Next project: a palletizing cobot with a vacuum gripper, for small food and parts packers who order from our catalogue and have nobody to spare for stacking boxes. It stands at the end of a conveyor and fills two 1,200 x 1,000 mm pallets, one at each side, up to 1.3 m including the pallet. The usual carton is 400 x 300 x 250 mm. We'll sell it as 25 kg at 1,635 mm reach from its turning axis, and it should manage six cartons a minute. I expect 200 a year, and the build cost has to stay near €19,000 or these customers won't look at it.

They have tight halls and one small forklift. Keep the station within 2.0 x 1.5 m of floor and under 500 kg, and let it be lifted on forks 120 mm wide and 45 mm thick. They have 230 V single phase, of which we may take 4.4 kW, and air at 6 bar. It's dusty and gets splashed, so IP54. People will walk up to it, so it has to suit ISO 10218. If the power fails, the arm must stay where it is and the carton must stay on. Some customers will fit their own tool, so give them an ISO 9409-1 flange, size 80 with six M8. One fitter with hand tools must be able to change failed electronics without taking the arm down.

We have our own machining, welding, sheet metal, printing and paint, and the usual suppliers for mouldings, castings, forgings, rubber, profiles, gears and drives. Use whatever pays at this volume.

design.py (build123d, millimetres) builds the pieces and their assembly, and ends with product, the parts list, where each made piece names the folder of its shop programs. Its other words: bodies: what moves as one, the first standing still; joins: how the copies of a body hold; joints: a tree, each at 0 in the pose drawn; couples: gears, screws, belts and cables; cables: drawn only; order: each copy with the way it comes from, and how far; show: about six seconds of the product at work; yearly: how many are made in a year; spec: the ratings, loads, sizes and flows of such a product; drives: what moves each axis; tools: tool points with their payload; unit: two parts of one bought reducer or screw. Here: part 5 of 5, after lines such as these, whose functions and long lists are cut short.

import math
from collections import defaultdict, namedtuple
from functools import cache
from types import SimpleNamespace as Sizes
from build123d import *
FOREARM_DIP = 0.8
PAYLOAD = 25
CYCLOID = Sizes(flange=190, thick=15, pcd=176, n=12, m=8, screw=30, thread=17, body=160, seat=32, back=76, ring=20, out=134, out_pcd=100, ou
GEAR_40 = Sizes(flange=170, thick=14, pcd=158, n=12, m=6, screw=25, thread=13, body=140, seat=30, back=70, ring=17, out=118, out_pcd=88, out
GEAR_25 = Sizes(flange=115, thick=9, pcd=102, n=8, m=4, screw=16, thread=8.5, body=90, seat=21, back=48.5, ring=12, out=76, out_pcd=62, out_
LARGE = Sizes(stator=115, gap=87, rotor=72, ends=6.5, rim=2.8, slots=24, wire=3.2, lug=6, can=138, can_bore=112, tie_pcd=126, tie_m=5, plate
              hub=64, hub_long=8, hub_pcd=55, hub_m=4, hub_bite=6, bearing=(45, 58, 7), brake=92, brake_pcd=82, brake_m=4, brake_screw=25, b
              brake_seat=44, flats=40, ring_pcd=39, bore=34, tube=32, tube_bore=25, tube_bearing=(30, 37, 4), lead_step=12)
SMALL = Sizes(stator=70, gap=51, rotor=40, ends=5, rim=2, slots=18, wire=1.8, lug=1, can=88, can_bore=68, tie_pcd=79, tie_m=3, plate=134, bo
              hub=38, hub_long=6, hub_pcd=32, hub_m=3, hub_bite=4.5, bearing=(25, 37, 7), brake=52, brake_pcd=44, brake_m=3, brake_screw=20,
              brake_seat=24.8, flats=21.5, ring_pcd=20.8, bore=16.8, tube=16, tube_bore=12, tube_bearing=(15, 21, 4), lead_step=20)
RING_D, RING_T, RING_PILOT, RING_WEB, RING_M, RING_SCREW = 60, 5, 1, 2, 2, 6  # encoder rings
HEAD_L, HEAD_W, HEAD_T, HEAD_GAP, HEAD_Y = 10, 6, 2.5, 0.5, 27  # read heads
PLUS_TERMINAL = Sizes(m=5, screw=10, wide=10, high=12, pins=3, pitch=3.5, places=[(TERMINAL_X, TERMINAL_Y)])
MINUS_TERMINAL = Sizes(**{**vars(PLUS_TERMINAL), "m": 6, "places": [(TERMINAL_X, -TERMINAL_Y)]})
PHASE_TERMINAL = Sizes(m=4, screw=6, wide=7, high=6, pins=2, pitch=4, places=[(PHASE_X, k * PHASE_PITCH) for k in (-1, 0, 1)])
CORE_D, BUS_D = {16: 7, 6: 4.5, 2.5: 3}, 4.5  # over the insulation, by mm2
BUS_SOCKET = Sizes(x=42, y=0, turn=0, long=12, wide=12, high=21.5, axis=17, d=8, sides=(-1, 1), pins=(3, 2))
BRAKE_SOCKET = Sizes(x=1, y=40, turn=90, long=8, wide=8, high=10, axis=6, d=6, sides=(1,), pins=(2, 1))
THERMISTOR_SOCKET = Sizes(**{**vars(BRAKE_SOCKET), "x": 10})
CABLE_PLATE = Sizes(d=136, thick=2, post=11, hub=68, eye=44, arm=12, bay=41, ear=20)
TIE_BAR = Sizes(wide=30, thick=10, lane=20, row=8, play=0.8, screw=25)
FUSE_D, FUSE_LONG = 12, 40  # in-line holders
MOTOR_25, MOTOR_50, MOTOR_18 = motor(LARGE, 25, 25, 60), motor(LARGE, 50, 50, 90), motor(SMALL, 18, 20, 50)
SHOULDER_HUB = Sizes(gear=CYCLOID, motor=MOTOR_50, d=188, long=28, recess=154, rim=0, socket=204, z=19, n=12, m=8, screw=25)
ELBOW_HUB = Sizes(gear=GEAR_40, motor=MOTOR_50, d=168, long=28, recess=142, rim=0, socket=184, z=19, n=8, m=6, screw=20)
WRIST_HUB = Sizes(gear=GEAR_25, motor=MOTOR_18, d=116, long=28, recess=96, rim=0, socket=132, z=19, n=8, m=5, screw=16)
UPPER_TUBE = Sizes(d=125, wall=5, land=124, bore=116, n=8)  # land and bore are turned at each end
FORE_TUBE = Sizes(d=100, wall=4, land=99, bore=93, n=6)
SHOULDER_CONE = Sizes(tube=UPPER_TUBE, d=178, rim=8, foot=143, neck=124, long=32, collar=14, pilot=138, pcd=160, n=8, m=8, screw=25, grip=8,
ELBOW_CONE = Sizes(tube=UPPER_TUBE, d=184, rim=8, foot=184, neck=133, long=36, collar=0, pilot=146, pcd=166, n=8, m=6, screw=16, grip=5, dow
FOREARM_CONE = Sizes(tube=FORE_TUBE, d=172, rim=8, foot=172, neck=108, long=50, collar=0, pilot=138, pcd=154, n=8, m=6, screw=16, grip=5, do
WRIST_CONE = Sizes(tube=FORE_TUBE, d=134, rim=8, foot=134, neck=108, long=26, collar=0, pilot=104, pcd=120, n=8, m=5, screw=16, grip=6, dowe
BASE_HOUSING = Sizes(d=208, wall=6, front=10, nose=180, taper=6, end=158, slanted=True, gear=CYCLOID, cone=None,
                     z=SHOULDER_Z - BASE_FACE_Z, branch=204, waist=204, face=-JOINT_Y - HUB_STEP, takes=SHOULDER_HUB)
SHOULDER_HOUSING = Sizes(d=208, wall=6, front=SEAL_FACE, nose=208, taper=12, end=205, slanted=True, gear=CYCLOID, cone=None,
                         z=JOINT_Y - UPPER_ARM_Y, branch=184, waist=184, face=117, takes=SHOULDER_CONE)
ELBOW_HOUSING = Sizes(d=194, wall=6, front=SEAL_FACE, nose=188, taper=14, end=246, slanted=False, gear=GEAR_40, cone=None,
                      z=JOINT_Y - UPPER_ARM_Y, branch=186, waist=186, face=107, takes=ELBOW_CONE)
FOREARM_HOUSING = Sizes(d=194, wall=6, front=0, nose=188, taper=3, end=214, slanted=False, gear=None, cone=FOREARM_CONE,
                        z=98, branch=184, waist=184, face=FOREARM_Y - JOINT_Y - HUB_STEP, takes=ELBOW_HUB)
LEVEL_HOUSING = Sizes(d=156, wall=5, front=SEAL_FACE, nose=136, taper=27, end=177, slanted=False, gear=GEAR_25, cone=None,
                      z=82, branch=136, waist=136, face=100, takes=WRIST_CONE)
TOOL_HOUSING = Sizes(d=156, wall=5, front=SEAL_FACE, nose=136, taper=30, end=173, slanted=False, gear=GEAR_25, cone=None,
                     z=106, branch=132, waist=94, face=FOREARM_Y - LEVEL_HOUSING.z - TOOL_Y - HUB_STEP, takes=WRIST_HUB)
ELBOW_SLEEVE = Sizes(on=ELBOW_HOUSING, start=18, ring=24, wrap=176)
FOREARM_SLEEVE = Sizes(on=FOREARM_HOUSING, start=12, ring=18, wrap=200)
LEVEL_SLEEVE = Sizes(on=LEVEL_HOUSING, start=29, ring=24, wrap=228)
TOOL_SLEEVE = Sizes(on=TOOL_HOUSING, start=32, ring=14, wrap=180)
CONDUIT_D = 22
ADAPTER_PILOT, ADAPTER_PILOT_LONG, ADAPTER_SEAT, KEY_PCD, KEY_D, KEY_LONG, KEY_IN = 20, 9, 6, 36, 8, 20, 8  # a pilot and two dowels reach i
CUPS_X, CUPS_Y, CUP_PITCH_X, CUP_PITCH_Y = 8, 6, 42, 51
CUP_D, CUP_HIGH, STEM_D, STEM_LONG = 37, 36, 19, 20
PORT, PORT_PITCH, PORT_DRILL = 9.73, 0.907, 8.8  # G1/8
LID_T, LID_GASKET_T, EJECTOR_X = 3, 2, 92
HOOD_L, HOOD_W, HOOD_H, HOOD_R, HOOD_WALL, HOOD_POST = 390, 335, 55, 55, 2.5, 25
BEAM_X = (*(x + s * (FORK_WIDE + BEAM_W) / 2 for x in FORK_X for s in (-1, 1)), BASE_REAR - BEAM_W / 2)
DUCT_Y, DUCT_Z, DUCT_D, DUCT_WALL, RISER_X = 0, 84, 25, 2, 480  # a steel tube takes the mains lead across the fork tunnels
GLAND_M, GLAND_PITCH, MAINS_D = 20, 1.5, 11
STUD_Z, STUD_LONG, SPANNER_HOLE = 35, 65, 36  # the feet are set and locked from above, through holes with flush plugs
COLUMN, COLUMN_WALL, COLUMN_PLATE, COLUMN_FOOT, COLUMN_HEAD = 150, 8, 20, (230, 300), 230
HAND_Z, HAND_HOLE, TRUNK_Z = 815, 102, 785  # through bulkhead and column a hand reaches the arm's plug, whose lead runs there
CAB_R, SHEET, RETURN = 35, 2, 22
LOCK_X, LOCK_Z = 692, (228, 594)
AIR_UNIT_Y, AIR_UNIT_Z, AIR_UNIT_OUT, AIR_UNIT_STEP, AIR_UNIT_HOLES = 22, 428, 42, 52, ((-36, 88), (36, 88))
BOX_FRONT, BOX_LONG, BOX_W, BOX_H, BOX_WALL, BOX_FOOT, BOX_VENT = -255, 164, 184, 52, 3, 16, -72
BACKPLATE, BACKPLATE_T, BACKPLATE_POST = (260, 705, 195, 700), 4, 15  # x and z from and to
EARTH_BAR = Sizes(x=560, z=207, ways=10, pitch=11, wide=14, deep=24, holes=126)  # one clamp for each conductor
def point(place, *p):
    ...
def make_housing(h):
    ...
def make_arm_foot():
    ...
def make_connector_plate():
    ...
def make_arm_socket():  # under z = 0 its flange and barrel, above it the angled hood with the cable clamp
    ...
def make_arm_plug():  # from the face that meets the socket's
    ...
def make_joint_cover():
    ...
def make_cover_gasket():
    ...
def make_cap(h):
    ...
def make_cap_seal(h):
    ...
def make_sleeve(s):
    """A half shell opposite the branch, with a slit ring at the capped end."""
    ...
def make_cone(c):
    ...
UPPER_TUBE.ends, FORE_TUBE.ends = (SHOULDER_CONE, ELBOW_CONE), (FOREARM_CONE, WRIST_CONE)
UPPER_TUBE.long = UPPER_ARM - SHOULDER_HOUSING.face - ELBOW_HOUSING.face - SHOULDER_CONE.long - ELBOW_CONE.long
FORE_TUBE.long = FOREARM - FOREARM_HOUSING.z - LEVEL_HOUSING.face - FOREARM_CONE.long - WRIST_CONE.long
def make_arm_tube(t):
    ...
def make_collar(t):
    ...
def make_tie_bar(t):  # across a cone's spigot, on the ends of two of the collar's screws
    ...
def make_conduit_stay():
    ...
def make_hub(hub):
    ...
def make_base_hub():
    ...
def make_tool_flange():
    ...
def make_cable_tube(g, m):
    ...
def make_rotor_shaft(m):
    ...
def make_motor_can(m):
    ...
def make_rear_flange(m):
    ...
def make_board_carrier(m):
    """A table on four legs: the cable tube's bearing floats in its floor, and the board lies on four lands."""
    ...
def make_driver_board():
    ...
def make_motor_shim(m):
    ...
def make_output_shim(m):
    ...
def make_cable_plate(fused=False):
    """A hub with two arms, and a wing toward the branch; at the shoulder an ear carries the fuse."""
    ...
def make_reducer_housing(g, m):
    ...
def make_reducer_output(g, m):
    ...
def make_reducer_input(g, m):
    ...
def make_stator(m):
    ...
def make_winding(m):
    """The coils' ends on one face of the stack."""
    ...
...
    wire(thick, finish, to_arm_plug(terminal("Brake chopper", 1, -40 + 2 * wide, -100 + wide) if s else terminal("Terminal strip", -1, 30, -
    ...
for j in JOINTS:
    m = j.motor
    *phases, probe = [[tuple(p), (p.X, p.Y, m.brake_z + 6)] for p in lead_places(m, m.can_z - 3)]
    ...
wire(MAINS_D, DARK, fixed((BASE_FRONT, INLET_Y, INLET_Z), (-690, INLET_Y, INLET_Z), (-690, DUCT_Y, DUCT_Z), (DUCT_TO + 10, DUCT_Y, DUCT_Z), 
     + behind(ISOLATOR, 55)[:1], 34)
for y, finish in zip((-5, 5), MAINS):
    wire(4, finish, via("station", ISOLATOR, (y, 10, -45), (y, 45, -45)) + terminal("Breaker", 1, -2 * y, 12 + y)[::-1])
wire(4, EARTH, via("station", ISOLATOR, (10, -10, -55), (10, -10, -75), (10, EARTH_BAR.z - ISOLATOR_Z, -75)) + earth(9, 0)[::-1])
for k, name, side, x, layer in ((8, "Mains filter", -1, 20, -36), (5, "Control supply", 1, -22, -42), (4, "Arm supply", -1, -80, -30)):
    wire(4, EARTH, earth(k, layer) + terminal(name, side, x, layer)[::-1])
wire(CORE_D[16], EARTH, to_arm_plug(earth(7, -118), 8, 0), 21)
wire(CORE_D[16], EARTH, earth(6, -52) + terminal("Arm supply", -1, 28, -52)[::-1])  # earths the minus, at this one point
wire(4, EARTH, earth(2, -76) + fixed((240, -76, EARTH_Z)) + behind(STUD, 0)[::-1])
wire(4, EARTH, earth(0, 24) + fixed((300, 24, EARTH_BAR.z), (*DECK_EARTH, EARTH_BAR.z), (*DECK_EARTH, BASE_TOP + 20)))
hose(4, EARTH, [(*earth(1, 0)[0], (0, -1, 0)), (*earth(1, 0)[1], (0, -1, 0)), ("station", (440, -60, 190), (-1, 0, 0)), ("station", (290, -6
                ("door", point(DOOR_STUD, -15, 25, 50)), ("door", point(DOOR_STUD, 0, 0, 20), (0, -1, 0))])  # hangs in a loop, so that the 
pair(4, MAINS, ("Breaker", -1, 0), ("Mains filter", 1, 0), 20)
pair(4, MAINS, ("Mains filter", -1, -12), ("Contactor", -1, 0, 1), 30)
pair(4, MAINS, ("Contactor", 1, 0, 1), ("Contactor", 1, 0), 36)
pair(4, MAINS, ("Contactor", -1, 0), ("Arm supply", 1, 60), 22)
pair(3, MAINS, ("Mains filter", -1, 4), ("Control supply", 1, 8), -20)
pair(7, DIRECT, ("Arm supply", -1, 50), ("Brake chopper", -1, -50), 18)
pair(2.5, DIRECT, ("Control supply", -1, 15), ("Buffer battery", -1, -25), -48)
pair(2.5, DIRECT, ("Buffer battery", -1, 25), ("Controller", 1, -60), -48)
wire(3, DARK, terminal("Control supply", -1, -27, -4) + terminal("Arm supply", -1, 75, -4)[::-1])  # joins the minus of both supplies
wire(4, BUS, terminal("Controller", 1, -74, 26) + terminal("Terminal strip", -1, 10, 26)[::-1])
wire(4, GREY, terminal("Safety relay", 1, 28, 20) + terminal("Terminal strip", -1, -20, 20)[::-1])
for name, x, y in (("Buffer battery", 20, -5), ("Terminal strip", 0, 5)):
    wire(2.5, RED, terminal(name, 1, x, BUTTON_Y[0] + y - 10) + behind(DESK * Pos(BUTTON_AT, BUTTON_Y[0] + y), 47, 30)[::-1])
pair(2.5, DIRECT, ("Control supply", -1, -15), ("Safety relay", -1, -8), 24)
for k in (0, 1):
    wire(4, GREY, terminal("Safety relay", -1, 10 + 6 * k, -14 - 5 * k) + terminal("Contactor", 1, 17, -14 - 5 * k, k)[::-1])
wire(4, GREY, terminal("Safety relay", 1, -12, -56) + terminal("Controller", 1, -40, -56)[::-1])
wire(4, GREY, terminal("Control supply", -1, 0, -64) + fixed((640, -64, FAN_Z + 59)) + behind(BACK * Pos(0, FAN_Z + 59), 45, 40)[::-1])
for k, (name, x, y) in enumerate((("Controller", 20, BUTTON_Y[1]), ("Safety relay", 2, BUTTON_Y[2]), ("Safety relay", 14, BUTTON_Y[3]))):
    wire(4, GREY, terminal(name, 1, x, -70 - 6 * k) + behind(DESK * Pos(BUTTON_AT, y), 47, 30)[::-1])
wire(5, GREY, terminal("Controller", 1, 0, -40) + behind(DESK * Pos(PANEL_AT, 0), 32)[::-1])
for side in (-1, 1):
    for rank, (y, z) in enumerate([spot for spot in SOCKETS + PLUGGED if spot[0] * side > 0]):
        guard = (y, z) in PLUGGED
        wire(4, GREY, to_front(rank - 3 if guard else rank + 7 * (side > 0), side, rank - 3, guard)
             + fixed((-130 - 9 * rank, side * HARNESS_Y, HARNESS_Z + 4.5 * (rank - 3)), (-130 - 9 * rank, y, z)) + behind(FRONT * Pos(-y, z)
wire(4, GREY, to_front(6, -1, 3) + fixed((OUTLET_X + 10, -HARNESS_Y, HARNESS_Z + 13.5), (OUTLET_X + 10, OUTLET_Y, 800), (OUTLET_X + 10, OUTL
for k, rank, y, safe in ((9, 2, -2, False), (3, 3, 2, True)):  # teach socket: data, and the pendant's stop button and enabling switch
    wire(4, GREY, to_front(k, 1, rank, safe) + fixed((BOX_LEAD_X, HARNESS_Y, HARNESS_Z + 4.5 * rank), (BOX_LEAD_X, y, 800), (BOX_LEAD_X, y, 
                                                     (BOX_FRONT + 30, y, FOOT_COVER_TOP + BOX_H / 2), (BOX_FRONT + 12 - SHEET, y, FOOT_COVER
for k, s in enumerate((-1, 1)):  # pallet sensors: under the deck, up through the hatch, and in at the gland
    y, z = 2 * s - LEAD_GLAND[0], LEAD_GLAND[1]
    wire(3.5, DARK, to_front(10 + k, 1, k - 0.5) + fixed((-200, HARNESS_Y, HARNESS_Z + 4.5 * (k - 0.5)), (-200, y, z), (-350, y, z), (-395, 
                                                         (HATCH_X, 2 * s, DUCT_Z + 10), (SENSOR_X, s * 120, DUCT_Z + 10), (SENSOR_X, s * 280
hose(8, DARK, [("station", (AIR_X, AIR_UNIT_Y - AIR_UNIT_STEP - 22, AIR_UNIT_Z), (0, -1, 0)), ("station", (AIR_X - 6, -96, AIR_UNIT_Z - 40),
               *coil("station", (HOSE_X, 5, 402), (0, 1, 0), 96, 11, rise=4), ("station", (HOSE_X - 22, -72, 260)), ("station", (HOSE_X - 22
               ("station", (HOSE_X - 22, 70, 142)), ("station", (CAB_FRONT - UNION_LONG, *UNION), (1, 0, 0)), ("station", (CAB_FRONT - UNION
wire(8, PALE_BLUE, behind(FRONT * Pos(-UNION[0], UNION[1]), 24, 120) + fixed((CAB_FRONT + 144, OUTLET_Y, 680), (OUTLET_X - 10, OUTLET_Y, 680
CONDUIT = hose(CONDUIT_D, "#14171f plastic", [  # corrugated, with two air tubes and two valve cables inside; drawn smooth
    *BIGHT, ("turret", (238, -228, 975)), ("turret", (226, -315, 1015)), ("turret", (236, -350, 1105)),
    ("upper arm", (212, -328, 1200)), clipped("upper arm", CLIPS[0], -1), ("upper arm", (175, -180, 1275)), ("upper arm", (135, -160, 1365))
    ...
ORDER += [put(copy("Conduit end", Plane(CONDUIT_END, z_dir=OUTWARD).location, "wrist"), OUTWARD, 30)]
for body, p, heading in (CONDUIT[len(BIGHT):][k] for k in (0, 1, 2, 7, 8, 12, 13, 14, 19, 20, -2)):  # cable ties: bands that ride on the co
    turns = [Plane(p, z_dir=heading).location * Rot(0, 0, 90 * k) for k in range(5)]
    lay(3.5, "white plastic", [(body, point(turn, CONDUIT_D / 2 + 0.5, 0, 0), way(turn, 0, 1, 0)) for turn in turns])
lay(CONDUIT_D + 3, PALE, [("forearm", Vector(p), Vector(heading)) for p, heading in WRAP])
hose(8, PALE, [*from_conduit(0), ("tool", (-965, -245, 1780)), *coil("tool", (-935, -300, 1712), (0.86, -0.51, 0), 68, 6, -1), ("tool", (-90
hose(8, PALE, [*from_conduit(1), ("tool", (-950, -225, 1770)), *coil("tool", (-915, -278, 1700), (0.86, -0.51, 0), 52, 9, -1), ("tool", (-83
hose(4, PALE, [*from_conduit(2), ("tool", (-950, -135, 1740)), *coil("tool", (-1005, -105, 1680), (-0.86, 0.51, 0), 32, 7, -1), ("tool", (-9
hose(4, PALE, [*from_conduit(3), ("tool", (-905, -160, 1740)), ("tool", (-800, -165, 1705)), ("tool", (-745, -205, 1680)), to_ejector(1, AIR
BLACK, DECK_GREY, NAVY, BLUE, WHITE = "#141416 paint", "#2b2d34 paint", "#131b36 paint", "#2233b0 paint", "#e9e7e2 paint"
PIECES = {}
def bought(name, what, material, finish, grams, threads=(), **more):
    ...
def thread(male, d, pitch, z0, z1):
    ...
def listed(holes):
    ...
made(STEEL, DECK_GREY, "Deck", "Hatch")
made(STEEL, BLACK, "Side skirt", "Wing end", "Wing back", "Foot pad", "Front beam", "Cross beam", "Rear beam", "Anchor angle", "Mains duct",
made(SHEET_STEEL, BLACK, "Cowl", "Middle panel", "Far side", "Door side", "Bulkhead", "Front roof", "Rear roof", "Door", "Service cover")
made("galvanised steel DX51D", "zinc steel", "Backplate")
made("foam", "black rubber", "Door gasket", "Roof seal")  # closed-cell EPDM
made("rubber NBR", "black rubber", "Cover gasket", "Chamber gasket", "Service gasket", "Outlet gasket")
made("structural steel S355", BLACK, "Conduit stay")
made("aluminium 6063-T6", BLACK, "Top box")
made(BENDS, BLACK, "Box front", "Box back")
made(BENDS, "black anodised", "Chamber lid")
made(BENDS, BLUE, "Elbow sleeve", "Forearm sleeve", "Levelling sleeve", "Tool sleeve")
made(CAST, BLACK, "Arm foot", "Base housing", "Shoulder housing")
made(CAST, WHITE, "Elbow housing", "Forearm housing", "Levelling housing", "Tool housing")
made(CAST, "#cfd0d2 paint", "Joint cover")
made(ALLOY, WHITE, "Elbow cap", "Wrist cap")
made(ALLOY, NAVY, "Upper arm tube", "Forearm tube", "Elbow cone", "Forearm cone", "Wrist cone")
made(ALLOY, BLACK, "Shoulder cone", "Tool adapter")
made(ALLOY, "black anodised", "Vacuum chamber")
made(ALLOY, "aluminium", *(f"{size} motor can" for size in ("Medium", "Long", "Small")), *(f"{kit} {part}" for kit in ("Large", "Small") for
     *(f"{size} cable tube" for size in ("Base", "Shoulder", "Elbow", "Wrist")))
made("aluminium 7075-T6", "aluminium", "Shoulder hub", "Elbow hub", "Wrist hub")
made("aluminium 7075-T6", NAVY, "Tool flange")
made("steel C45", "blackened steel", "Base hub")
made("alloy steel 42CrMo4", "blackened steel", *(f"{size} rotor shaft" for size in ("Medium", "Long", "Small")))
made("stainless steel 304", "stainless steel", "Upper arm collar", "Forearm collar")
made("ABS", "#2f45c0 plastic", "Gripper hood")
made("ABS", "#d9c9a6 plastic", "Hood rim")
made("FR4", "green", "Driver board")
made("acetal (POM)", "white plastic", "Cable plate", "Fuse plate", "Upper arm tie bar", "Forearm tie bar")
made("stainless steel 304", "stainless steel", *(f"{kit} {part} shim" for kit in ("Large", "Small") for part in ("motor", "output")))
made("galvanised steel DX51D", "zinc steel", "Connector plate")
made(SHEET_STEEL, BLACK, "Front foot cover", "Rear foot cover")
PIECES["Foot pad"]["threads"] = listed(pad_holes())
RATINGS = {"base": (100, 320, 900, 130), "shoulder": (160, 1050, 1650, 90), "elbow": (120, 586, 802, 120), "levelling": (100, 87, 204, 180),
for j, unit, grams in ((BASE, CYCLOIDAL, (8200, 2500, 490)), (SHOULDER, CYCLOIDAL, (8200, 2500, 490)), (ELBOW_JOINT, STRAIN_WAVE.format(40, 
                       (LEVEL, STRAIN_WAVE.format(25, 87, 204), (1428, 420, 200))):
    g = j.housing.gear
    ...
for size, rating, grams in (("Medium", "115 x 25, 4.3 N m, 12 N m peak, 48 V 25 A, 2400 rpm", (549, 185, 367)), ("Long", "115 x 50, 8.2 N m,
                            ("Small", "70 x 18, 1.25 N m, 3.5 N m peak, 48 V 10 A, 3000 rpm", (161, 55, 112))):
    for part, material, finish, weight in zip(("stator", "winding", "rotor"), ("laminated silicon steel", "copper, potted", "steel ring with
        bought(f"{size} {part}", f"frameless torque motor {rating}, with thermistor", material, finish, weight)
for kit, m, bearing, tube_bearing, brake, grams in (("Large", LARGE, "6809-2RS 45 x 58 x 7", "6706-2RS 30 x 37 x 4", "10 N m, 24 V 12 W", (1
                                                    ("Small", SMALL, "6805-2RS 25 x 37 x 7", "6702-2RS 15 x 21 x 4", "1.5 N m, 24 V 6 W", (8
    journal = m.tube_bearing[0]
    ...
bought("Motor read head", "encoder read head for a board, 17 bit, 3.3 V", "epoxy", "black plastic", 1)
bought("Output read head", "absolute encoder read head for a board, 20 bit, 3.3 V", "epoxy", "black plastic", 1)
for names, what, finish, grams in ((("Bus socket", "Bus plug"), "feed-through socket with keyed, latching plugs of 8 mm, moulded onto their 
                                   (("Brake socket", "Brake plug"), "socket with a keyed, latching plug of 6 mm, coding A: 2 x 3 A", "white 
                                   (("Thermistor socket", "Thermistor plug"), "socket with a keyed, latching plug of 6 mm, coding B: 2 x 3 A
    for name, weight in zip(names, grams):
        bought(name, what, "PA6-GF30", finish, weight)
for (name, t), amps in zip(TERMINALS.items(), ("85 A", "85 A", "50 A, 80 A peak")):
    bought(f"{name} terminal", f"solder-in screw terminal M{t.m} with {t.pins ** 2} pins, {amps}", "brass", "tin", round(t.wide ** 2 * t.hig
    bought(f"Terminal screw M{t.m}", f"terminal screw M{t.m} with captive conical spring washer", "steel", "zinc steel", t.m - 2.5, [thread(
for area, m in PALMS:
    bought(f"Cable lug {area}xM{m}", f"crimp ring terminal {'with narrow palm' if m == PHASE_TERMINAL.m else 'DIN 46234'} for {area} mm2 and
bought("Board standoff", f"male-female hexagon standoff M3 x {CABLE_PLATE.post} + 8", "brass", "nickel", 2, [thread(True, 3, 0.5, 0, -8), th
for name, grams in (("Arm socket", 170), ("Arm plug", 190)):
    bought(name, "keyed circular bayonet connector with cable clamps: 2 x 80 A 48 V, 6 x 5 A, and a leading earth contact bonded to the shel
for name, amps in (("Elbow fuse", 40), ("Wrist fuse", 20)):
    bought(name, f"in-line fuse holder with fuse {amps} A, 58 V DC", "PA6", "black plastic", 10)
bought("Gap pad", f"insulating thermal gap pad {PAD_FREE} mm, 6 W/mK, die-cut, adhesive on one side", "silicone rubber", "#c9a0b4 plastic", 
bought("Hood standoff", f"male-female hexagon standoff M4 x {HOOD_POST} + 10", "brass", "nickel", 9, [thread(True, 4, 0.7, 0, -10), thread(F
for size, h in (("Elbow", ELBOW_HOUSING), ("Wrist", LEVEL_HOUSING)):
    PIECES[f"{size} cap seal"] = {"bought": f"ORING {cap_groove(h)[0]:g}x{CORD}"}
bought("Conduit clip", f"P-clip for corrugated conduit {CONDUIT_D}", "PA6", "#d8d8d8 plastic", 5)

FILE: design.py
CUP = f"bellows suction cup {CUP_D} mm, 2.5 folds, on a G1/8 stem with sealing ring and check valve, 36 N"
bought("Cup stem", CUP, "aluminium", "#15181f plastic", 11, [thread(True, PORT, PORT_PITCH, 0, 6)])
bought("Bellows cup", CUP, "silicone rubber", "#1b4f86 plastic", 8)
bought("Ejector", "multi-stage vacuum ejector 300 l/min with 24 V valve, blow-off, check valve, silencer, vacuum switch and a seal in its flange", "PA6-GF30", "grey plastic", 160)

FOOT = f"levelling foot M16 x {STUD_LONG} with a hexagon socket in its end, base 80, 800 kg"
bought("Levelling stud", FOOT, "zinc steel", "zinc steel", 160, [thread(True, 16, 2, 0, STUD_LONG)])
bought("Levelling base", FOOT, "PA6", "black plastic", 30)
bought("Deck plug", f"flush rubber plug for a hole of {SPANNER_HOLE}", "rubber EPDM", "#2b2d34 plastic", 6)
bought("Duct bush", f"end bush for steel conduit {DUCT_D}", "rubber EPDM", "black rubber", 2)
bought("Mains gland", f"cable gland M{GLAND_M} with strain relief, for cable of 7 to 13, IP68", "PA6", "black plastic", 10, [thread(True, GLAND_M, GLAND_PITCH, 0, -9)])
bought("Pallet sensor", "photoelectric sensor M18 with background suppression, 24 V", "brass", "nickel", 60, [thread(True, 18, 1, 0, -30)])
for name, material, finish, grams in (("Mains inlet", "aluminium", "#2b2d34 paint", 220), ("Inlet ring", "brass", "nickel", 60), ("Mains plug", "PA6", "black plastic", 120)):
    bought(name, "mains inlet with locking plug, 230 V 32 A, IP67", material, finish, grams)
M16, M22 = [thread(True, 16, 1, 0, -12)], [thread(True, 22, 1, 0, -12)]
bought("Thin nut M16", "panel nut M16 x 1", "brass", "nickel", 4, [thread(False, 16, 1, 0, 4)])
bought("Thin nut M18", "panel nut M18 x 1", "brass", "nickel", 5, [thread(False, 18, 1, 0, 4)])
bought("Thin nut M22", "panel nut M22 x 1", "brass", "nickel", 6, [thread(False, 22, 1, 0, 4)])
bought("Signal socket", "push-pull panel socket M16, 24 V 3 A", "zinc", "chrome", 18, M16)
bought("Guard socket", "screw-locking panel socket M16, 24 V 3 A", "zinc", "chrome", 18, [*M16, thread(True, 17, 1, 14, 3)])
bought("Toothed washer", "toothed lock washer DIN 6797 A6.4", "spring steel", "zinc steel", 0.4)
PIECES["Clinch nut"] = {"bought": "CLINCH M4"}
bought("Conduit end", f"end sleeve for corrugated conduit {CONDUIT_D}, four outlets", "TPE", "black rubber", 8)
bought("Guard plug", "screw-locking bridging plug M16, 24 V 3 A", "zinc", "chrome", 28, [thread(False, 17, 1, 4, 14)])
bought("Air union", "bulkhead union M16 with quick coupling, 8 mm tube", "brass", "nickel", 30, M16)
bought("Cable gland", "cable gland M16", "PA6", "black plastic", 8, M16)
bought("Vent plug", "pressure-equalising vent M16, IP66", "brass", "nickel", 16, M16)
bought("Teach socket", "panel socket for the teach pendant: 24 V, Ethernet, two stop and two enabling channels", "aluminium", "#e0e0e0 paint", 35, M16)
bought("Stop button", "emergency stop button 22 mm, 40 mm head, twist release, 2 NC, 24 V", "PA6", "red plastic", 60, M22)
bought("Start button", "push button 22 mm, 1 NO, 24 V", "PA6", "green plastic", 35, M22)
bought("Release button", "hold-to-run push button 22 mm with guard collar, 2 NO, 24 V 3 A", "PA6", "white plastic", 35, M22)
bought("Reset button", "push button 22 mm with lamp, 1 NO, 24 V", "PA6", "blue plastic", 35, M22)
bought("Isolator", "rotary isolator switch 22 mm, 2 poles, 230 V 32 A", "PA6", "red plastic", 120, M22)
bought("Touch panel", "touch panel 7 inch, 24 V 8 W", "PC-ABS", "dark grey plastic", 650)
bought("Filter fan", "filter fan 150, 24 V 6 W, IP54", "ABS", "dark grey plastic", 450)
bought("Outlet filter", "outlet filter 150, IP54", "ABS", "dark grey plastic", 140)

for name, what, finish, grams in (("Arm supply", "enclosed power supply 230 V to 48 V 100 A, with fan", "aluminium", 6000), ("Control supply", "enclosed power supply 230 V to 24 V 10 A", "aluminium", 800),
                                  ("Safety relay", "modular safety relay 24 V, six two-channel inputs, delayed outputs", "yellow plastic", 480), ("Breaker", "circuit breaker with fuse function, 2 poles, 230 V C32", "white plastic", 300),
                                  ("Controller", "robot controller with joint bus, Ethernet and 32 inputs and outputs, 24 V 30 W", "dark grey paint", 1100), ("Contactor", "contactor 230 V 32 A, coil 24 V", "grey plastic", 380),
                                  ("Mains filter", "mains filter 230 V 30 A", "zinc steel", 550), ("Brake chopper", "braking chopper 48 V with resistor 500 W and electronic output fuse 80 A", "aluminium", 1300),
                                  ("Buffer battery", "DC buffer unit 24 V 5 A with charger, fuse and sealed lead battery 1.2 Ah", "dark grey paint", 1700),
                                  ("Terminal strip", "terminal strip, 10 ways, 24 V 10 A", "grey plastic", 120)):
    bought(name, what + ", insulated screw terminals", "sheet steel" if grams > 500 else "PA6", finish, grams)
bought("Earth bar", f"earth terminal bar with {EARTH_BAR.ways} spring clamps, each for one conductor of 1.5 to 16 mm2", "brass", "brass", 180)
bought("Weld post", f"weld bush M6 x {BACKPLATE_POST}", "mild steel S235", "steel", 15, [thread(False, 6, 1, BACKPLATE_POST, 3)])
bought("Earth stud", "earthing weld stud M6 x 16 with terminal", "mild steel S235", "copper", 9, [thread(True, 6, 1, 20, 4)])
for name in ("Hinge frame leaf", "Hinge door leaf"):
    bought(name, "offset cabinet hinge 44 x 50", "zinc", "chrome", 45)
bought("Lock body", "quarter-turn cabinet lock 22", "zinc", "chrome", 35, M22)
bought("Lock tongue", "quarter-turn cabinet lock 22", "zinc steel", "zinc steel", 30)
bought("Air unit body", "filter regulator and lubricator G3/8, 10 bar", "aluminium", "#ddd3b8 paint", 380,
       [*listed(air_unit_threads()), {"male": True, "d": 24, "pitch": 1.5, "from": [0, 26, AIR_UNIT_OUT], "to": [0, 40, AIR_UNIT_OUT]}])
bought("Air unit bracket", "wall bracket for a filter regulator", "aluminium", BLACK, 65)
bought("Air bowl", "bowl with guard and drain for a filter or lubricator", "PC", "#b9a672 plastic", 40, [thread(True, 30, 1.5, 0, 8)])
bought("Air knob", "regulator bonnet with panel nut and knob", "PA6", "black plastic", 37, [thread(False, 24, 1.5, 3, 16)])
bought("Air valve", "hand valve G3/8, 10 bar", "aluminium", "#1c7fd6 paint", 45, [thread(True, 16.66, 1.337, 0, -9), thread(False, 16.66, 1.337, 40, 30)])
bought("Hose coupling", "quick coupling G3/8 for the supply hose, 10 bar", "brass", "chrome", 70, [thread(True, 16.66, 1.337, 0, -9)])
bought("Air outlet", "conduit connector hood with two air passages and 12 contacts, 24 V", "aluminium", "#ecebe4 paint", 240)
for name in PLACES:
    kind, _, size = name.rpartition(" ")
    if standard := {"Cap screw": "ISO4762", "Sunk screw": "ISO10642", "Button screw": "ISO7380", "Washer": "ISO7089", "Dowel": "ISO2338", "Nut": "ISO4032"}.get(kind):
        PIECES[name] = {"bought": f"{standard} {size}", **({"finish": "zinc steel"} if kind.endswith("screw") else {})}
    elif kind == "Cable tie":
        bought(name, "heat-stabilised cable tie, closed round {} on a plate of {}".format(*size.split("x")), "PA6", "white plastic", 0.3)
    elif kind == "Grommet":
        PIECES[name] = {"bought": "rubber grommet for a hole of {} in a wall of {}".format(*size.split("x")), "material": "rubber EPDM", "finish": "black rubber"}


def hinge(name, parent, child, j, axis, span=None):
    return {"name": name, "type": "hinge", "on": parent, "moves": child, "at": list(j.place.position), "axis": axis, **({"range": span} if span else {})}


def pose(base, shoulder, elbow, tool, seconds):
    """The levelling axis undoes shoulder and elbow, so that the cups stay level."""
    return {"move": {"base": base, "shoulder": shoulder, "elbow": elbow, "levelling": -shoulder - elbow, "tool": tool}, "seconds": seconds}


PLUMB, ACROSS, BENT = [0, 0, 1], [0, -1, 0], 90 + FOREARM_DIP
AXES = [hinge("base", "station", "turret", BASE, PLUMB, [-180, 180]), hinge("shoulder", "turret", "upper arm", SHOULDER, ACROSS, [-90, 90]),
        hinge("elbow", "upper arm", "forearm", ELBOW_JOINT, ACROSS, [-150 - BENT, 150 - BENT]), hinge("levelling", "forearm", "wrist", LEVEL, ACROSS, [-180, 180]),
        hinge("tool", "wrist", "tool", TOOL, PLUMB, [-180, 180])]
DOOR_JOINTS = [{"name": "door", "type": "hinge", "on": "station", "moves": "door", "at": list(HINGE.position), "axis": [0, 0, -1], "range": [0, 120], "after": {name: 90 for name in LOCKS}, "holds_by": "hand"},
               *({"name": name, "type": "hinge", "on": "door", "moves": name, "at": list(point(DOOR_FACE, LOCK_X, z, 0)), "axis": ACROSS, "range": [0, 90],
                  "holds_by": [f"Lock tongue-{k}", f"Lock body-{k}"]} for k, (name, z) in enumerate(zip(LOCKS, LOCK_Z), 1))]

if __name__ == "__main__":
    assembly = Compound(children=[
        *copies("Deck", make_deck()),  # Deck
        *copies("Front beam", make_beam(FRONT_BEAM_X)),  # Front beam
        *copies("Cross beam", make_beam(BEAM_X[0])),  # Cross beam
        *copies("Rear beam", make_beam(BEAM_X[4])),  # Rear beam
        *copies("Side skirt", make_side_skirt()),  # Side skirt
        *copies("Wing end", make_wing_end()),  # Wing end
        *copies("Wing back", make_wing_back()),  # Wing back
        *copies("Foot pad", make_foot_pad()),  # Foot pad
        *copies("Anchor angle", make_anchor_angle()),  # Anchor angle
        *copies("Mains duct", make_mains_duct()),  # Mains duct
        *copies("Duct bush", make_duct_bush()),  # Duct bush
        *copies("Mains gland", make_mains_gland()),  # Mains gland
        *copies("Earth stud", make_earth_stud()),  # Earth stud
        *copies("Toothed washer", make_toothed_washer()),  # Toothed washer
        *copies("Levelling stud", make_levelling_stud()),  # Levelling stud
        *copies("Levelling base", make_levelling_base()),  # Levelling base
        *copies("Deck plug", make_deck_plug()),  # Deck plug
        *copies("Sensor bracket", make_sensor_bracket()),  # Sensor bracket
        *copies("Pallet sensor", make_pallet_sensor()),  # Pallet sensor
        *copies("Mains inlet", make_mains_inlet()),  # Mains inlet
        *copies("Inlet ring", make_inlet_ring()),  # Inlet ring
        *copies("Mains plug", make_mains_plug()),  # Mains plug
        *copies("Hatch", make_hatch()),  # Hatch
        *copies("Grommet 12x2", make_grommet(12, 2)),  # Grommet 12x2
        *copies("Column foot", make_column_foot()),  # Column foot
        *copies("Column head", make_column_head()),  # Column head
        *copies("Column", make_column()),  # Column
        *copies("Grommet 102x8", make_grommet(HAND_HOLE, COLUMN_WALL)),  # Grommet 102x8
        *copies("Grommet 102x2", make_grommet(HAND_HOLE, SHEET)),  # Grommet 102x2
        *copies("Plinth", make_plinth()),  # Plinth
        *copies("Cowl", make_cowl()),  # Cowl
        *copies("Far side", make_far_side()),  # Far side
        *copies("Door side", make_door_side()),  # Door side
        *copies("Middle panel", make_middle_panel()),  # Middle panel
        *copies("Bulkhead", make_bulkhead()),  # Bulkhead
        *copies("Front roof", make_front_roof()),  # Front roof
        *copies("Rear roof", make_rear_roof()),  # Rear roof
        *copies("Weld post", make_weld_post()),  # Weld post
        *copies("Roof seal", make_roof_seal()),  # Roof seal
        *copies("Front foot cover", make_foot_cover(0)),  # Front foot cover
        *copies("Rear foot cover", make_foot_cover(-1)),  # Rear foot cover
        *copies("Grommet 38x2", make_grommet(38, 2)),  # Grommet 38x2
        *copies("Signal socket", make_signal_socket()),  # Signal socket
        *copies("Air union", make_air_union()),  # Air union
        *copies("Cable gland", make_cable_gland()),  # Cable gland
        *copies("Guard socket", make_signal_socket()),  # Guard socket
        *copies("Guard plug", make_signal_plug()),  # Guard plug
        *copies("Air unit body", make_air_unit_body()),  # Air unit body
        *copies("Air bowl", make_air_bowl()),  # Air bowl
        *copies("Air unit bracket", make_air_unit_bracket()),  # Air unit bracket
        *copies("Air knob", make_air_knob()),  # Air knob
        *copies("Air valve", make_air_valve()),  # Air valve
        *copies("Hose coupling", make_hose_coupling()),  # Hose coupling
        *copies("Service gasket", make_service_gasket()),  # Service gasket
        *copies("Service cover", make_service_cover()),  # Service cover
        *copies("Start button", make_push_button()),  # Start button
        *copies("Reset button", make_push_button()),  # Reset button
        *copies("Release button", make_push_button()),  # Release button
        *copies("Stop button", make_stop_button()),  # Stop button
        *copies("Isolator", make_isolator()),  # Isolator
        *copies("Touch panel", make_touch_panel()),  # Touch panel
        *copies("Filter fan", make_louvre(45)),  # Filter fan
        *copies("Outlet filter", make_louvre(12)),  # Outlet filter
        *copies("Backplate", make_backplate()),  # Backplate
        *copies("Arm supply", make_device("Arm supply")),  # Arm supply
        *copies("Control supply", make_device("Control supply")),  # Control supply
        *copies("Safety relay", make_device("Safety relay")),  # Safety relay
        *copies("Breaker", make_device("Breaker")),  # Breaker
        *copies("Controller", make_device("Controller")),  # Controller
        *copies("Contactor", make_device("Contactor")),  # Contactor
        *copies("Mains filter", make_device("Mains filter")),  # Mains filter
        *copies("Brake chopper", make_device("Brake chopper")),  # Brake chopper
        *copies("Buffer battery", make_device("Buffer battery")),  # Buffer battery
        *copies("Terminal strip", make_device("Terminal strip")),  # Terminal strip
        *copies("Earth bar", make_earth_bar()),  # Earth bar
        *copies("Door", make_door()),  # Door
        *copies("Door frame", make_door_frame()),  # Door frame
        *copies("Door gasket", make_door_gasket()),  # Door gasket
        *copies("Hinge frame leaf", make_hinge_leaf(False)),  # Hinge frame leaf
        *copies("Hinge door leaf", make_hinge_leaf(True)),  # Hinge door leaf
        *copies("Lock body", make_lock_body()),  # Lock body
        *copies("Lock tongue", make_lock_tongue()),  # Lock tongue
        *copies("Air outlet", make_air_outlet()),  # Air outlet
        *copies("Outlet gasket", make_outlet_gasket()),  # Outlet gasket
        *copies("Arm foot", make_arm_foot()),  # Arm foot
        *copies("Base housing", make_housing(BASE_HOUSING)),  # Base housing
        *copies("Base reducer housing", make_reducer_housing(CYCLOID, MOTOR_25)),  # Base reducer housing
        *copies("Base reducer output", make_reducer_output(CYCLOID, MOTOR_25)),  # Base reducer output
        *copies("Base reducer input", make_reducer_input(CYCLOID, MOTOR_25)),  # Base reducer input
        *copies("Medium rotor shaft", make_rotor_shaft(MOTOR_25)),  # Medium rotor shaft
        *copies("Medium rotor", make_rotor(MOTOR_25)),  # Medium rotor
        *copies("Large bearing inner", make_bearing_inner(*LARGE.bearing)),  # Large bearing inner
        *copies("Large bearing outer", make_bearing_outer(*LARGE.bearing)),  # Large bearing outer
        *copies("Medium motor can", make_motor_can(MOTOR_25)),  # Medium motor can
        *copies("Medium stator", make_stator(MOTOR_25)),  # Medium stator
        *copies("Medium winding", make_winding(MOTOR_25)),  # Medium winding
        *copies("Large rear flange", make_rear_flange(MOTOR_25)),  # Large rear flange
        *copies("Large brake body", make_brake_body(MOTOR_25)),  # Large brake body
        *copies("Large brake disc", make_brake_disc(MOTOR_25)),  # Large brake disc
        *copies("Large motor encoder ring", make_motor_ring(MOTOR_25)),  # Large motor encoder ring
        *copies("Large board carrier", make_board_carrier(MOTOR_25)),  # Large board carrier
        *copies("Large tube bearing inner", make_bearing_inner(*LARGE.tube_bearing)),  # Large tube bearing inner
        *copies("Large tube bearing outer", make_bearing_outer(*LARGE.tube_bearing)),  # Large tube bearing outer
        *copies("Base hub", make_base_hub()),  # Base hub
        *copies("Connector plate", make_connector_plate()),  # Connector plate
        *copies("Arm socket", make_arm_socket()),  # Arm socket
        *copies("Arm plug", make_arm_plug()),  # Arm plug
        *copies("Base cable tube", make_cable_tube(CYCLOID, MOTOR_25)),  # Base cable tube
        *copies("Driver board", make_driver_board()),  # Driver board
        *copies("Gap pad", make_gap_pad()),  # Gap pad
        *copies("Plus terminal", make_terminal(PLUS_TERMINAL)),  # Plus terminal
        *copies("Minus terminal", make_terminal(MINUS_TERMINAL)),  # Minus terminal
        *copies("Phase terminal", make_terminal(PHASE_TERMINAL)),  # Phase terminal
        *copies("Terminal screw M5", make_terminal_screw(PLUS_TERMINAL)),  # Terminal screw M5
        *copies("Terminal screw M6", make_terminal_screw(MINUS_TERMINAL)),  # Terminal screw M6
        *copies("Terminal screw M4", make_terminal_screw(PHASE_TERMINAL)),  # Terminal screw M4
        *copies("Cable lug 16xM5", make_lug(16, 5)),  # Cable lug 16xM5
        *copies("Cable lug 16xM6", make_lug(16, 6)),  # Cable lug 16xM6
        *copies("Cable lug 6xM5", make_lug(6, 5)),  # Cable lug 6xM5
        *copies("Cable lug 6xM6", make_lug(6, 6)),  # Cable lug 6xM6
        *copies("Cable lug 2.5xM5", make_lug(2.5, 5)),  # Cable lug 2.5xM5
        *copies("Cable lug 2.5xM6", make_lug(2.5, 6)),  # Cable lug 2.5xM6
        *copies("Cable lug 6xM4", make_lug(6, 4)),  # Cable lug 6xM4
        *copies("Cable lug 1xM4", make_lug(1, 4)),  # Cable lug 1xM4
        *copies("Bus socket", make_socket(BUS_SOCKET)),  # Bus socket
        *copies("Bus plug", make_plug(BUS_SOCKET.d)),  # Bus plug
        *copies("Output read head", make_read_head(HEAD_T)),  # Output read head
        *copies("Board standoff", make_standoff(3, 5.5, CABLE_PLATE.post, 8)),  # Board standoff
        *copies("Cable plate", make_cable_plate()),  # Cable plate
        *copies("Fuse plate", make_cable_plate(True)),  # Fuse plate
        *copies("Upper arm tie bar", make_tie_bar(UPPER_TUBE)),  # Upper arm tie bar
        *copies("Forearm tie bar", make_tie_bar(FORE_TUBE)),  # Forearm tie bar
        *copies("Cable tie 3x2", make_cable_tie(CORE_D[2.5], CABLE_PLATE.thick)),  # Cable tie 3x2
        *copies("Cable tie 4.5x2", make_cable_tie(CORE_D[6], CABLE_PLATE.thick)),  # Cable tie 4.5x2
        *copies("Cable tie 7x2", make_cable_tie(CORE_D[16], CABLE_PLATE.thick)),  # Cable tie 7x2
        *copies("Cable tie 8x2", make_cable_tie(BUS_SOCKET.d, CABLE_PLATE.thick)),  # Cable tie 8x2
        *copies("Cable tie 12x2", make_cable_tie(FUSE_D, CABLE_PLATE.thick)),  # Cable tie 12x2
        *copies("Cable tie 3x10", make_cable_tie(CORE_D[2.5], TIE_BAR.thick)),  # Cable tie 3x10
        *copies("Cable tie 4.5x10", make_cable_tie(CORE_D[6], TIE_BAR.thick)),  # Cable tie 4.5x10
        *copies("Cable tie 12x10", make_cable_tie(FUSE_D, TIE_BAR.thick)),  # Cable tie 12x10
        *copies("Large motor shim", make_motor_shim(MOTOR_25)),  # Large motor shim
        *copies("Large output shim", make_output_shim(MOTOR_25)),  # Large output shim
        *copies("Small motor shim", make_motor_shim(MOTOR_18)),  # Small motor shim
        *copies("Small output shim", make_output_shim(MOTOR_18)),  # Small output shim
        *copies("Brake socket", make_socket(BRAKE_SOCKET)),  # Brake socket
        *copies("Brake plug", make_plug(BRAKE_SOCKET.d)),  # Brake plug
        *copies("Thermistor socket", make_socket(THERMISTOR_SOCKET)),  # Thermistor socket
        *copies("Thermistor plug", make_plug(THERMISTOR_SOCKET.d)),  # Thermistor plug
        *copies("Motor read head", make_read_head(MOTOR_25.board_z - MOTOR_25.ring_z - RING_T - HEAD_GAP)),  # Motor read head
        *copies("Large output encoder ring", make_output_ring(MOTOR_25)),  # Large output encoder ring
        *copies("Large ring nut", make_ring_nut(MOTOR_25)),  # Large ring nut
        *copies("Shoulder housing", make_housing(SHOULDER_HOUSING)),  # Shoulder housing
        *copies("Shoulder reducer housing", make_reducer_housing(CYCLOID, MOTOR_50)),  # Shoulder reducer housing
        *copies("Shoulder reducer output", make_reducer_output(CYCLOID, MOTOR_50)),  # Shoulder reducer output
        *copies("Shoulder reducer input", make_reducer_input(CYCLOID, MOTOR_50)),  # Shoulder reducer input
        *copies("Long rotor shaft", make_rotor_shaft(MOTOR_50)),  # Long rotor shaft
        *copies("Long rotor", make_rotor(MOTOR_50)),  # Long rotor
        *copies("Long motor can", make_motor_can(MOTOR_50)),  # Long motor can
        *copies("Long stator", make_stator(MOTOR_50)),  # Long stator
        *copies("Long winding", make_winding(MOTOR_50)),  # Long winding
        *copies("Shoulder hub", make_hub(SHOULDER_HUB)),  # Shoulder hub
        *copies("Shoulder cable tube", make_cable_tube(CYCLOID, MOTOR_50)),  # Shoulder cable tube
        *copies("Shoulder V-ring", make_v_ring(SHOULDER_HUB)),  # Shoulder V-ring
        *copies("Upper arm tube", make_arm_tube(UPPER_TUBE)),  # Upper arm tube
        *copies("Shoulder cone", make_cone(SHOULDER_CONE)),  # Shoulder cone
        *copies("Upper arm collar", make_collar(UPPER_TUBE)),  # Upper arm collar
        *copies("Elbow cone", make_cone(ELBOW_CONE)),  # Elbow cone
        *copies("Elbow housing", make_housing(ELBOW_HOUSING)),  # Elbow housing
        *copies("Elbow reducer housing", make_reducer_housing(GEAR_40, MOTOR_50)),  # Elbow reducer housing
        *copies("Elbow reducer output", make_reducer_output(GEAR_40, MOTOR_50)),  # Elbow reducer output
        *copies("Elbow reducer input", make_reducer_input(GEAR_40, MOTOR_50)),  # Elbow reducer input
        *copies("Elbow hub", make_hub(ELBOW_HUB)),  # Elbow hub
        *copies("Elbow cable tube", make_cable_tube(GEAR_40, MOTOR_50)),  # Elbow cable tube
        *copies("Elbow V-ring", make_v_ring(ELBOW_HUB)),  # Elbow V-ring
        *copies("Forearm housing", make_housing(FOREARM_HOUSING)),  # Forearm housing
        *copies("Forearm tube", make_arm_tube(FORE_TUBE)),  # Forearm tube
        *copies("Forearm cone", make_cone(FOREARM_CONE)),  # Forearm cone
        *copies("Forearm collar", make_collar(FORE_TUBE)),  # Forearm collar
        *copies("Wrist cone", make_cone(WRIST_CONE)),  # Wrist cone
        *copies("Levelling housing", make_housing(LEVEL_HOUSING)),  # Levelling housing
        *copies("Wrist reducer housing", make_reducer_housing(GEAR_25, MOTOR_18)),  # Wrist reducer housing
        *copies("Wrist reducer output", make_reducer_output(GEAR_25, MOTOR_18)),  # Wrist reducer output
        *copies("Wrist reducer input", make_reducer_input(GEAR_25, MOTOR_18)),  # Wrist reducer input
        *copies("Small rotor shaft", make_rotor_shaft(MOTOR_18)),  # Small rotor shaft
        *copies("Small rotor", make_rotor(MOTOR_18)),  # Small rotor
        *copies("Small bearing inner", make_bearing_inner(*SMALL.bearing)),  # Small bearing inner
        *copies("Small bearing outer", make_bearing_outer(*SMALL.bearing)),  # Small bearing outer
        *copies("Small motor can", make_motor_can(MOTOR_18)),  # Small motor can
        *copies("Small stator", make_stator(MOTOR_18)),  # Small stator
        *copies("Small winding", make_winding(MOTOR_18)),  # Small winding
        *copies("Small rear flange", make_rear_flange(MOTOR_18)),  # Small rear flange
        *copies("Small brake body", make_brake_body(MOTOR_18)),  # Small brake body
        *copies("Small brake disc", make_brake_disc(MOTOR_18)),  # Small brake disc
        *copies("Small motor encoder ring", make_motor_ring(MOTOR_18)),  # Small motor encoder ring
        *copies("Small board carrier", make_board_carrier(MOTOR_18)),  # Small board carrier
        *copies("Small tube bearing inner", make_bearing_inner(*SMALL.tube_bearing)),  # Small tube bearing inner
        *copies("Small tube bearing outer", make_bearing_outer(*SMALL.tube_bearing)),  # Small tube bearing outer
        *copies("Wrist hub", make_hub(WRIST_HUB)),  # Wrist hub
        *copies("Wrist cable tube", make_cable_tube(GEAR_25, MOTOR_18)),  # Wrist cable tube
        *copies("Wrist V-ring", make_v_ring(WRIST_HUB)),  # Wrist V-ring
        *copies("Small output encoder ring", make_output_ring(MOTOR_18)),  # Small output encoder ring
        *copies("Small ring nut", make_ring_nut(MOTOR_18)),  # Small ring nut

        *copies("Tool housing", make_housing(TOOL_HOUSING)),  # Tool housing
        *copies("Tool flange", make_tool_flange()),  # Tool flange
        *copies("Elbow fuse", make_fuse_holder()),  # Elbow fuse
        *copies("Wrist fuse", make_fuse_holder()),  # Wrist fuse
        *copies("Cover gasket", make_cover_gasket()),  # Cover gasket
        *copies("Joint cover", make_joint_cover()),  # Joint cover
        *copies("Elbow cap", make_cap(ELBOW_HOUSING)),  # Elbow cap
        *copies("Elbow cap seal", make_cap_seal(ELBOW_HOUSING)),  # Elbow cap seal
        *copies("Elbow sleeve", make_sleeve(ELBOW_SLEEVE)),  # Elbow sleeve
        *copies("Forearm sleeve", make_sleeve(FOREARM_SLEEVE)),  # Forearm sleeve
        *copies("Wrist cap", make_cap(LEVEL_HOUSING)),  # Wrist cap
        *copies("Wrist cap seal", make_cap_seal(LEVEL_HOUSING)),  # Wrist cap seal
        *copies("Levelling sleeve", make_sleeve(LEVEL_SLEEVE)),  # Levelling sleeve
        *copies("Tool sleeve", make_sleeve(TOOL_SLEEVE)),  # Tool sleeve
        *copies("Conduit stay", make_conduit_stay()),  # Conduit stay
        *copies("Conduit clip", make_conduit_clip()),  # Conduit clip
        *copies("Box front", make_box_end(0)),  # Box front
        *copies("Box back", make_box_end(BOX_VENT)),  # Box back
        *copies("Teach socket", make_teach_socket()),  # Teach socket
        *copies("Vent plug", make_vent_plug()),  # Vent plug
        *copies("Top box", make_top_box()),  # Top box
        *copies("Tool adapter", make_tool_adapter()),  # Tool adapter
        *copies("Gripper hood", make_gripper_hood()),  # Gripper hood
        *copies("Hood rim", make_hood_rim()),  # Hood rim
        *copies("Vacuum chamber", make_vacuum_chamber()),  # Vacuum chamber
        *copies("Chamber gasket", make_chamber_gasket()),  # Chamber gasket
        *copies("Washer M6", make_washer(6)),  # Washer M6
        *copies("Washer M8", make_washer(8)),  # Washer M8
        *copies("Chamber lid", make_chamber_lid()),  # Chamber lid
        *copies("Hood standoff", make_standoff(4, 7, HOOD_POST, 10)),  # Hood standoff
        *copies("Ejector", make_ejector()),  # Ejector
        *copies("Cup stem", make_cup_stem()),  # Cup stem
        *copies("Bellows cup", make_bellows_cup()),  # Bellows cup
        *copies("Conduit end", make_conduit_end()),  # Conduit end
        *copies("Nut M4", make_nut(4, 7, 3.2)),  # Nut M4
        *copies("Nut M6", make_nut(6, 10, 5.2)),  # Nut M6
        *copies("Nut M16", make_nut(16, 24, 14.8)),  # Nut M16
        *copies("Clinch nut", make_clinch_nut()),  # Clinch nut
        *copies("Thin nut M16", make_nut(16, 19, 4)),  # Thin nut M16
        *copies("Thin nut M18", make_nut(18, 24, 4)),  # Thin nut M18
        *copies("Thin nut M22", make_nut(22, 26, 4)),  # Thin nut M22
        *copies("Dowel 8x12", make_dowel(8)),  # Dowel 8x12
        *copies("Dowel 8x20", make_dowel(KEY_D, KEY_LONG)),  # Dowel 8x20
        *copies("Dowel 6x12", make_dowel(6)),  # Dowel 6x12
        *copies("Dowel 5x12", make_dowel(5)),  # Dowel 5x12
        *copies("Button screw M4x10", make_button_screw(4, 10)),  # Button screw M4x10
        *copies("Button screw M4x12", make_button_screw(4, 12)),  # Button screw M4x12
        *copies("Button screw M4x16", make_button_screw(4, 16)),  # Button screw M4x16
        *copies("Button screw M4x6", make_button_screw(4, 6)),  # Button screw M4x6
        *copies("Button screw M4x8", make_button_screw(4, 8)),  # Button screw M4x8
        *copies("Button screw M5x12", make_button_screw(5, 12)),  # Button screw M5x12
        *copies("Button screw M6x12", make_button_screw(6, 12)),  # Button screw M6x12
        *copies("Cap screw M10x30", make_cap_screw(10, 30)),  # Cap screw M10x30
        *copies("Cap screw M12x35", make_cap_screw(12, 35)),  # Cap screw M12x35
        *copies("Cap screw M2x6", make_cap_screw(2, 6)),  # Cap screw M2x6
        *copies("Cap screw M3x20", make_cap_screw(3, 20)),  # Cap screw M3x20
        *copies("Cap screw M3x35", make_cap_screw(3, 35)),  # Cap screw M3x35
        *copies("Cap screw M3x50", make_cap_screw(3, 50)),  # Cap screw M3x50
        *copies("Cap screw M3x8", make_cap_screw(3, 8)),  # Cap screw M3x8
        *copies("Cap screw M4x16", make_cap_screw(4, 16)),  # Cap screw M4x16
        *copies("Cap screw M4x20", make_cap_screw(4, 20)),  # Cap screw M4x20
        *copies("Cap screw M4x10", make_cap_screw(4, 10)),  # Cap screw M4x10
        *copies("Cap screw M4x25", make_cap_screw(4, 25)),  # Cap screw M4x25
        *copies("Cap screw M4x30", make_cap_screw(4, 30)),  # Cap screw M4x30
        *copies("Cap screw M4x50", make_cap_screw(4, 50)),  # Cap screw M4x50
        *copies("Cap screw M5x16", make_cap_screw(5, 16)),  # Cap screw M5x16
        *copies("Cap screw M5x60", make_cap_screw(5, 60)),  # Cap screw M5x60
        *copies("Cap screw M5x90", make_cap_screw(5, 90)),  # Cap screw M5x90
        *copies("Cap screw M6x16", make_cap_screw(6, 16)),  # Cap screw M6x16
        *copies("Cap screw M6x20", make_cap_screw(6, 20)),  # Cap screw M6x20
        *copies("Cap screw M6x25", make_cap_screw(6, 25)),  # Cap screw M6x25
        *copies("Cap screw M6x30", make_cap_screw(6, 30)),  # Cap screw M6x30
        *copies("Cap screw M8x16", make_cap_screw(8, 16)),  # Cap screw M8x16
        *copies("Cap screw M8x20", make_cap_screw(8, 20)),  # Cap screw M8x20
        *copies("Cap screw M8x25", make_cap_screw(8, 25)),  # Cap screw M8x25
        *copies("Cap screw M8x30", make_cap_screw(8, 30)),  # Cap screw M8x30
        *copies("Cap screw M8x35", make_cap_screw(8, 35)),  # Cap screw M8x35
        *copies("Sunk screw M5x16", make_sunk_screw(5, 16)),  # Sunk screw M5x16
        *copies("Sunk screw M5x25", make_sunk_screw(5, 25)),  # Sunk screw M5x25
        *copies("Sunk screw M6x16", make_sunk_screw(6, 16)),  # Sunk screw M6x16
        *copies("Sunk screw M6x20", make_sunk_screw(6, 20)),  # Sunk screw M6x20
        *copies("Sunk screw M8x20", make_sunk_screw(8, 20)),  # Sunk screw M8x20
        *copies("Sunk screw M8x25", make_sunk_screw(8, 25)),  # Sunk screw M8x25
    ])

product = {
    "name": "Palletizing cobot, 25 kg, with vacuum gripper",
    "yearly": 200,
    "pieces": PIECES,
    "bodies": dict(BODIES),
    "joins": JOINS,
    "joints": AXES + [hinge(j.name + " rotor", j.stator, j.name + " rotor", j, axis["axis"]) for j, axis in zip(JOINTS, AXES)] + DOOR_JOINTS,
    # where the output stands still and the housing turns, the rotor runs the other way round
    "couples": [{"follows": j.name + " rotor", "drive": j.name, "ratio": RATINGS[j.name][0] * (1 if j in (BASE, SHOULDER) else -1), "between": [PARTS[j.name].input, PARTS[j.name].output], "unit": True} for j in JOINTS],
    "drives": [{"joint": name, "by": [PARTS[name].stator, PARTS[name].rotor], "rated": rated, "peak": peak, "speed": speed, "brake": True} for name, (_, rated, peak, speed) in RATINGS.items()],
    "tools": [{"on": "Vacuum chamber-1", "at": list(point(GRIPPER, 0, 0, -STEM_LONG - CUP_HIGH)), "payload_kg": PAYLOAD}],
    # 230 V 20 A: mains inlet, isolator, breaker, filter; from there to the control supply, and through both contactors to the arm supply. Earth goes to the earth bar, and from there,
    #   each on a clamp of its own, to both supplies, the filter, the studs on bulkhead, deck and door, the arm's connector, and the common minus of 48 and 24 V; so a core that touches the frame trips its fuse.
    # 48 V 100 A: arm supply, braking chopper with its 80 A fuse, the connector in the arm's foot, then two cores from driver board to driver board: 16 mm2 to base and shoulder; behind a 40 A fuse,
    #   6 mm2 to the elbow; behind a 20 A fuse, 2.5 mm2 to both wrist joints. At each board a core has a ring lug and a tie. The minus is never switched.
    #   Each board drives its motor by three leads (47 A, 75 A peak at most), feeds its brake 24 V 0.5 A by a twin lead, reads the winding's thermistor by another, and carries the read heads of both encoders.
    #   Its bridge is off and its brake closed while the processor is in reset, and after a phase has passed 110 A.
    # Joint bus, from the terminal strip through the same connector and then from board to board beside the 48 V cores: CAN high and low from the controller; two torque-off channels and their own return from the safety relay,
    #   into optocouplers; and the release line.
    # 24 V 10 A: control supply to safety relay and fan, and through the buffer battery to controller, touch panel and release button; the controller feeds pallet sensors, signal sockets, teach socket and,
    #   through the conduit, the ejectors' valves and vacuum switches.
    # Stop: the stop button, the three guard sockets, and the pendant's stop button and enabling switch each go to the safety relay on two channels. It tells the controller to brake, and after 0.3 s
    #   opens both torque-off channels and drops both contactors. On each board either channel alone stops the bridge and breaks the brake's current, whatever the processor does; the ejectors keep holding.
    # Release: while its button is held, the battery's 24 V feeds the boards and bridges the torque-off switches of the brakes only; the axis chosen on the touch panel then opens its brake in pulses, and is moved by hand.
    # Air, 6 bar: hand valve, filter regulator, lubricator, union, outlet on the roof, conduit, two tubes, ejectors.
    "cables": CABLES,
    "order": ORDER,
    "show": [pose(0, 25, 20, 0, 1.1), pose(0, 10, 0, 0, 0.7), pose(95, 20, -10, 90, 1.3), pose(95, 62, 8, 90, 1), pose(95, 20, -10, 90, 0.8), pose(-90, 10, 0, -90, 1.7), pose(0, 0, 0, 0, 1)],
    "spec": {"grams": 415000,
             "volts": 230, "watts": 4400, "ip": 54,
             "loads": [{"on": "Vacuum chamber-1", "newtons": round(1.5 * 9.81 * PAYLOAD), "way": [0, 0, -1]}],  # the carton, lifted at half a g
             "flows": [{"of": "air", "bar": -0.6, "in": list(point(GRIPPER, CUP_PITCH_X * (-3.5 if s < 0 else 2.5), CUP_PITCH_Y / 2, -STEM_LONG - 4)), "out": list(point(GRIPPER, s * EJECTOR_X, 0, LID_TOP + 6)), "bore": 3}
                       for s in (-1, 1)]},
}
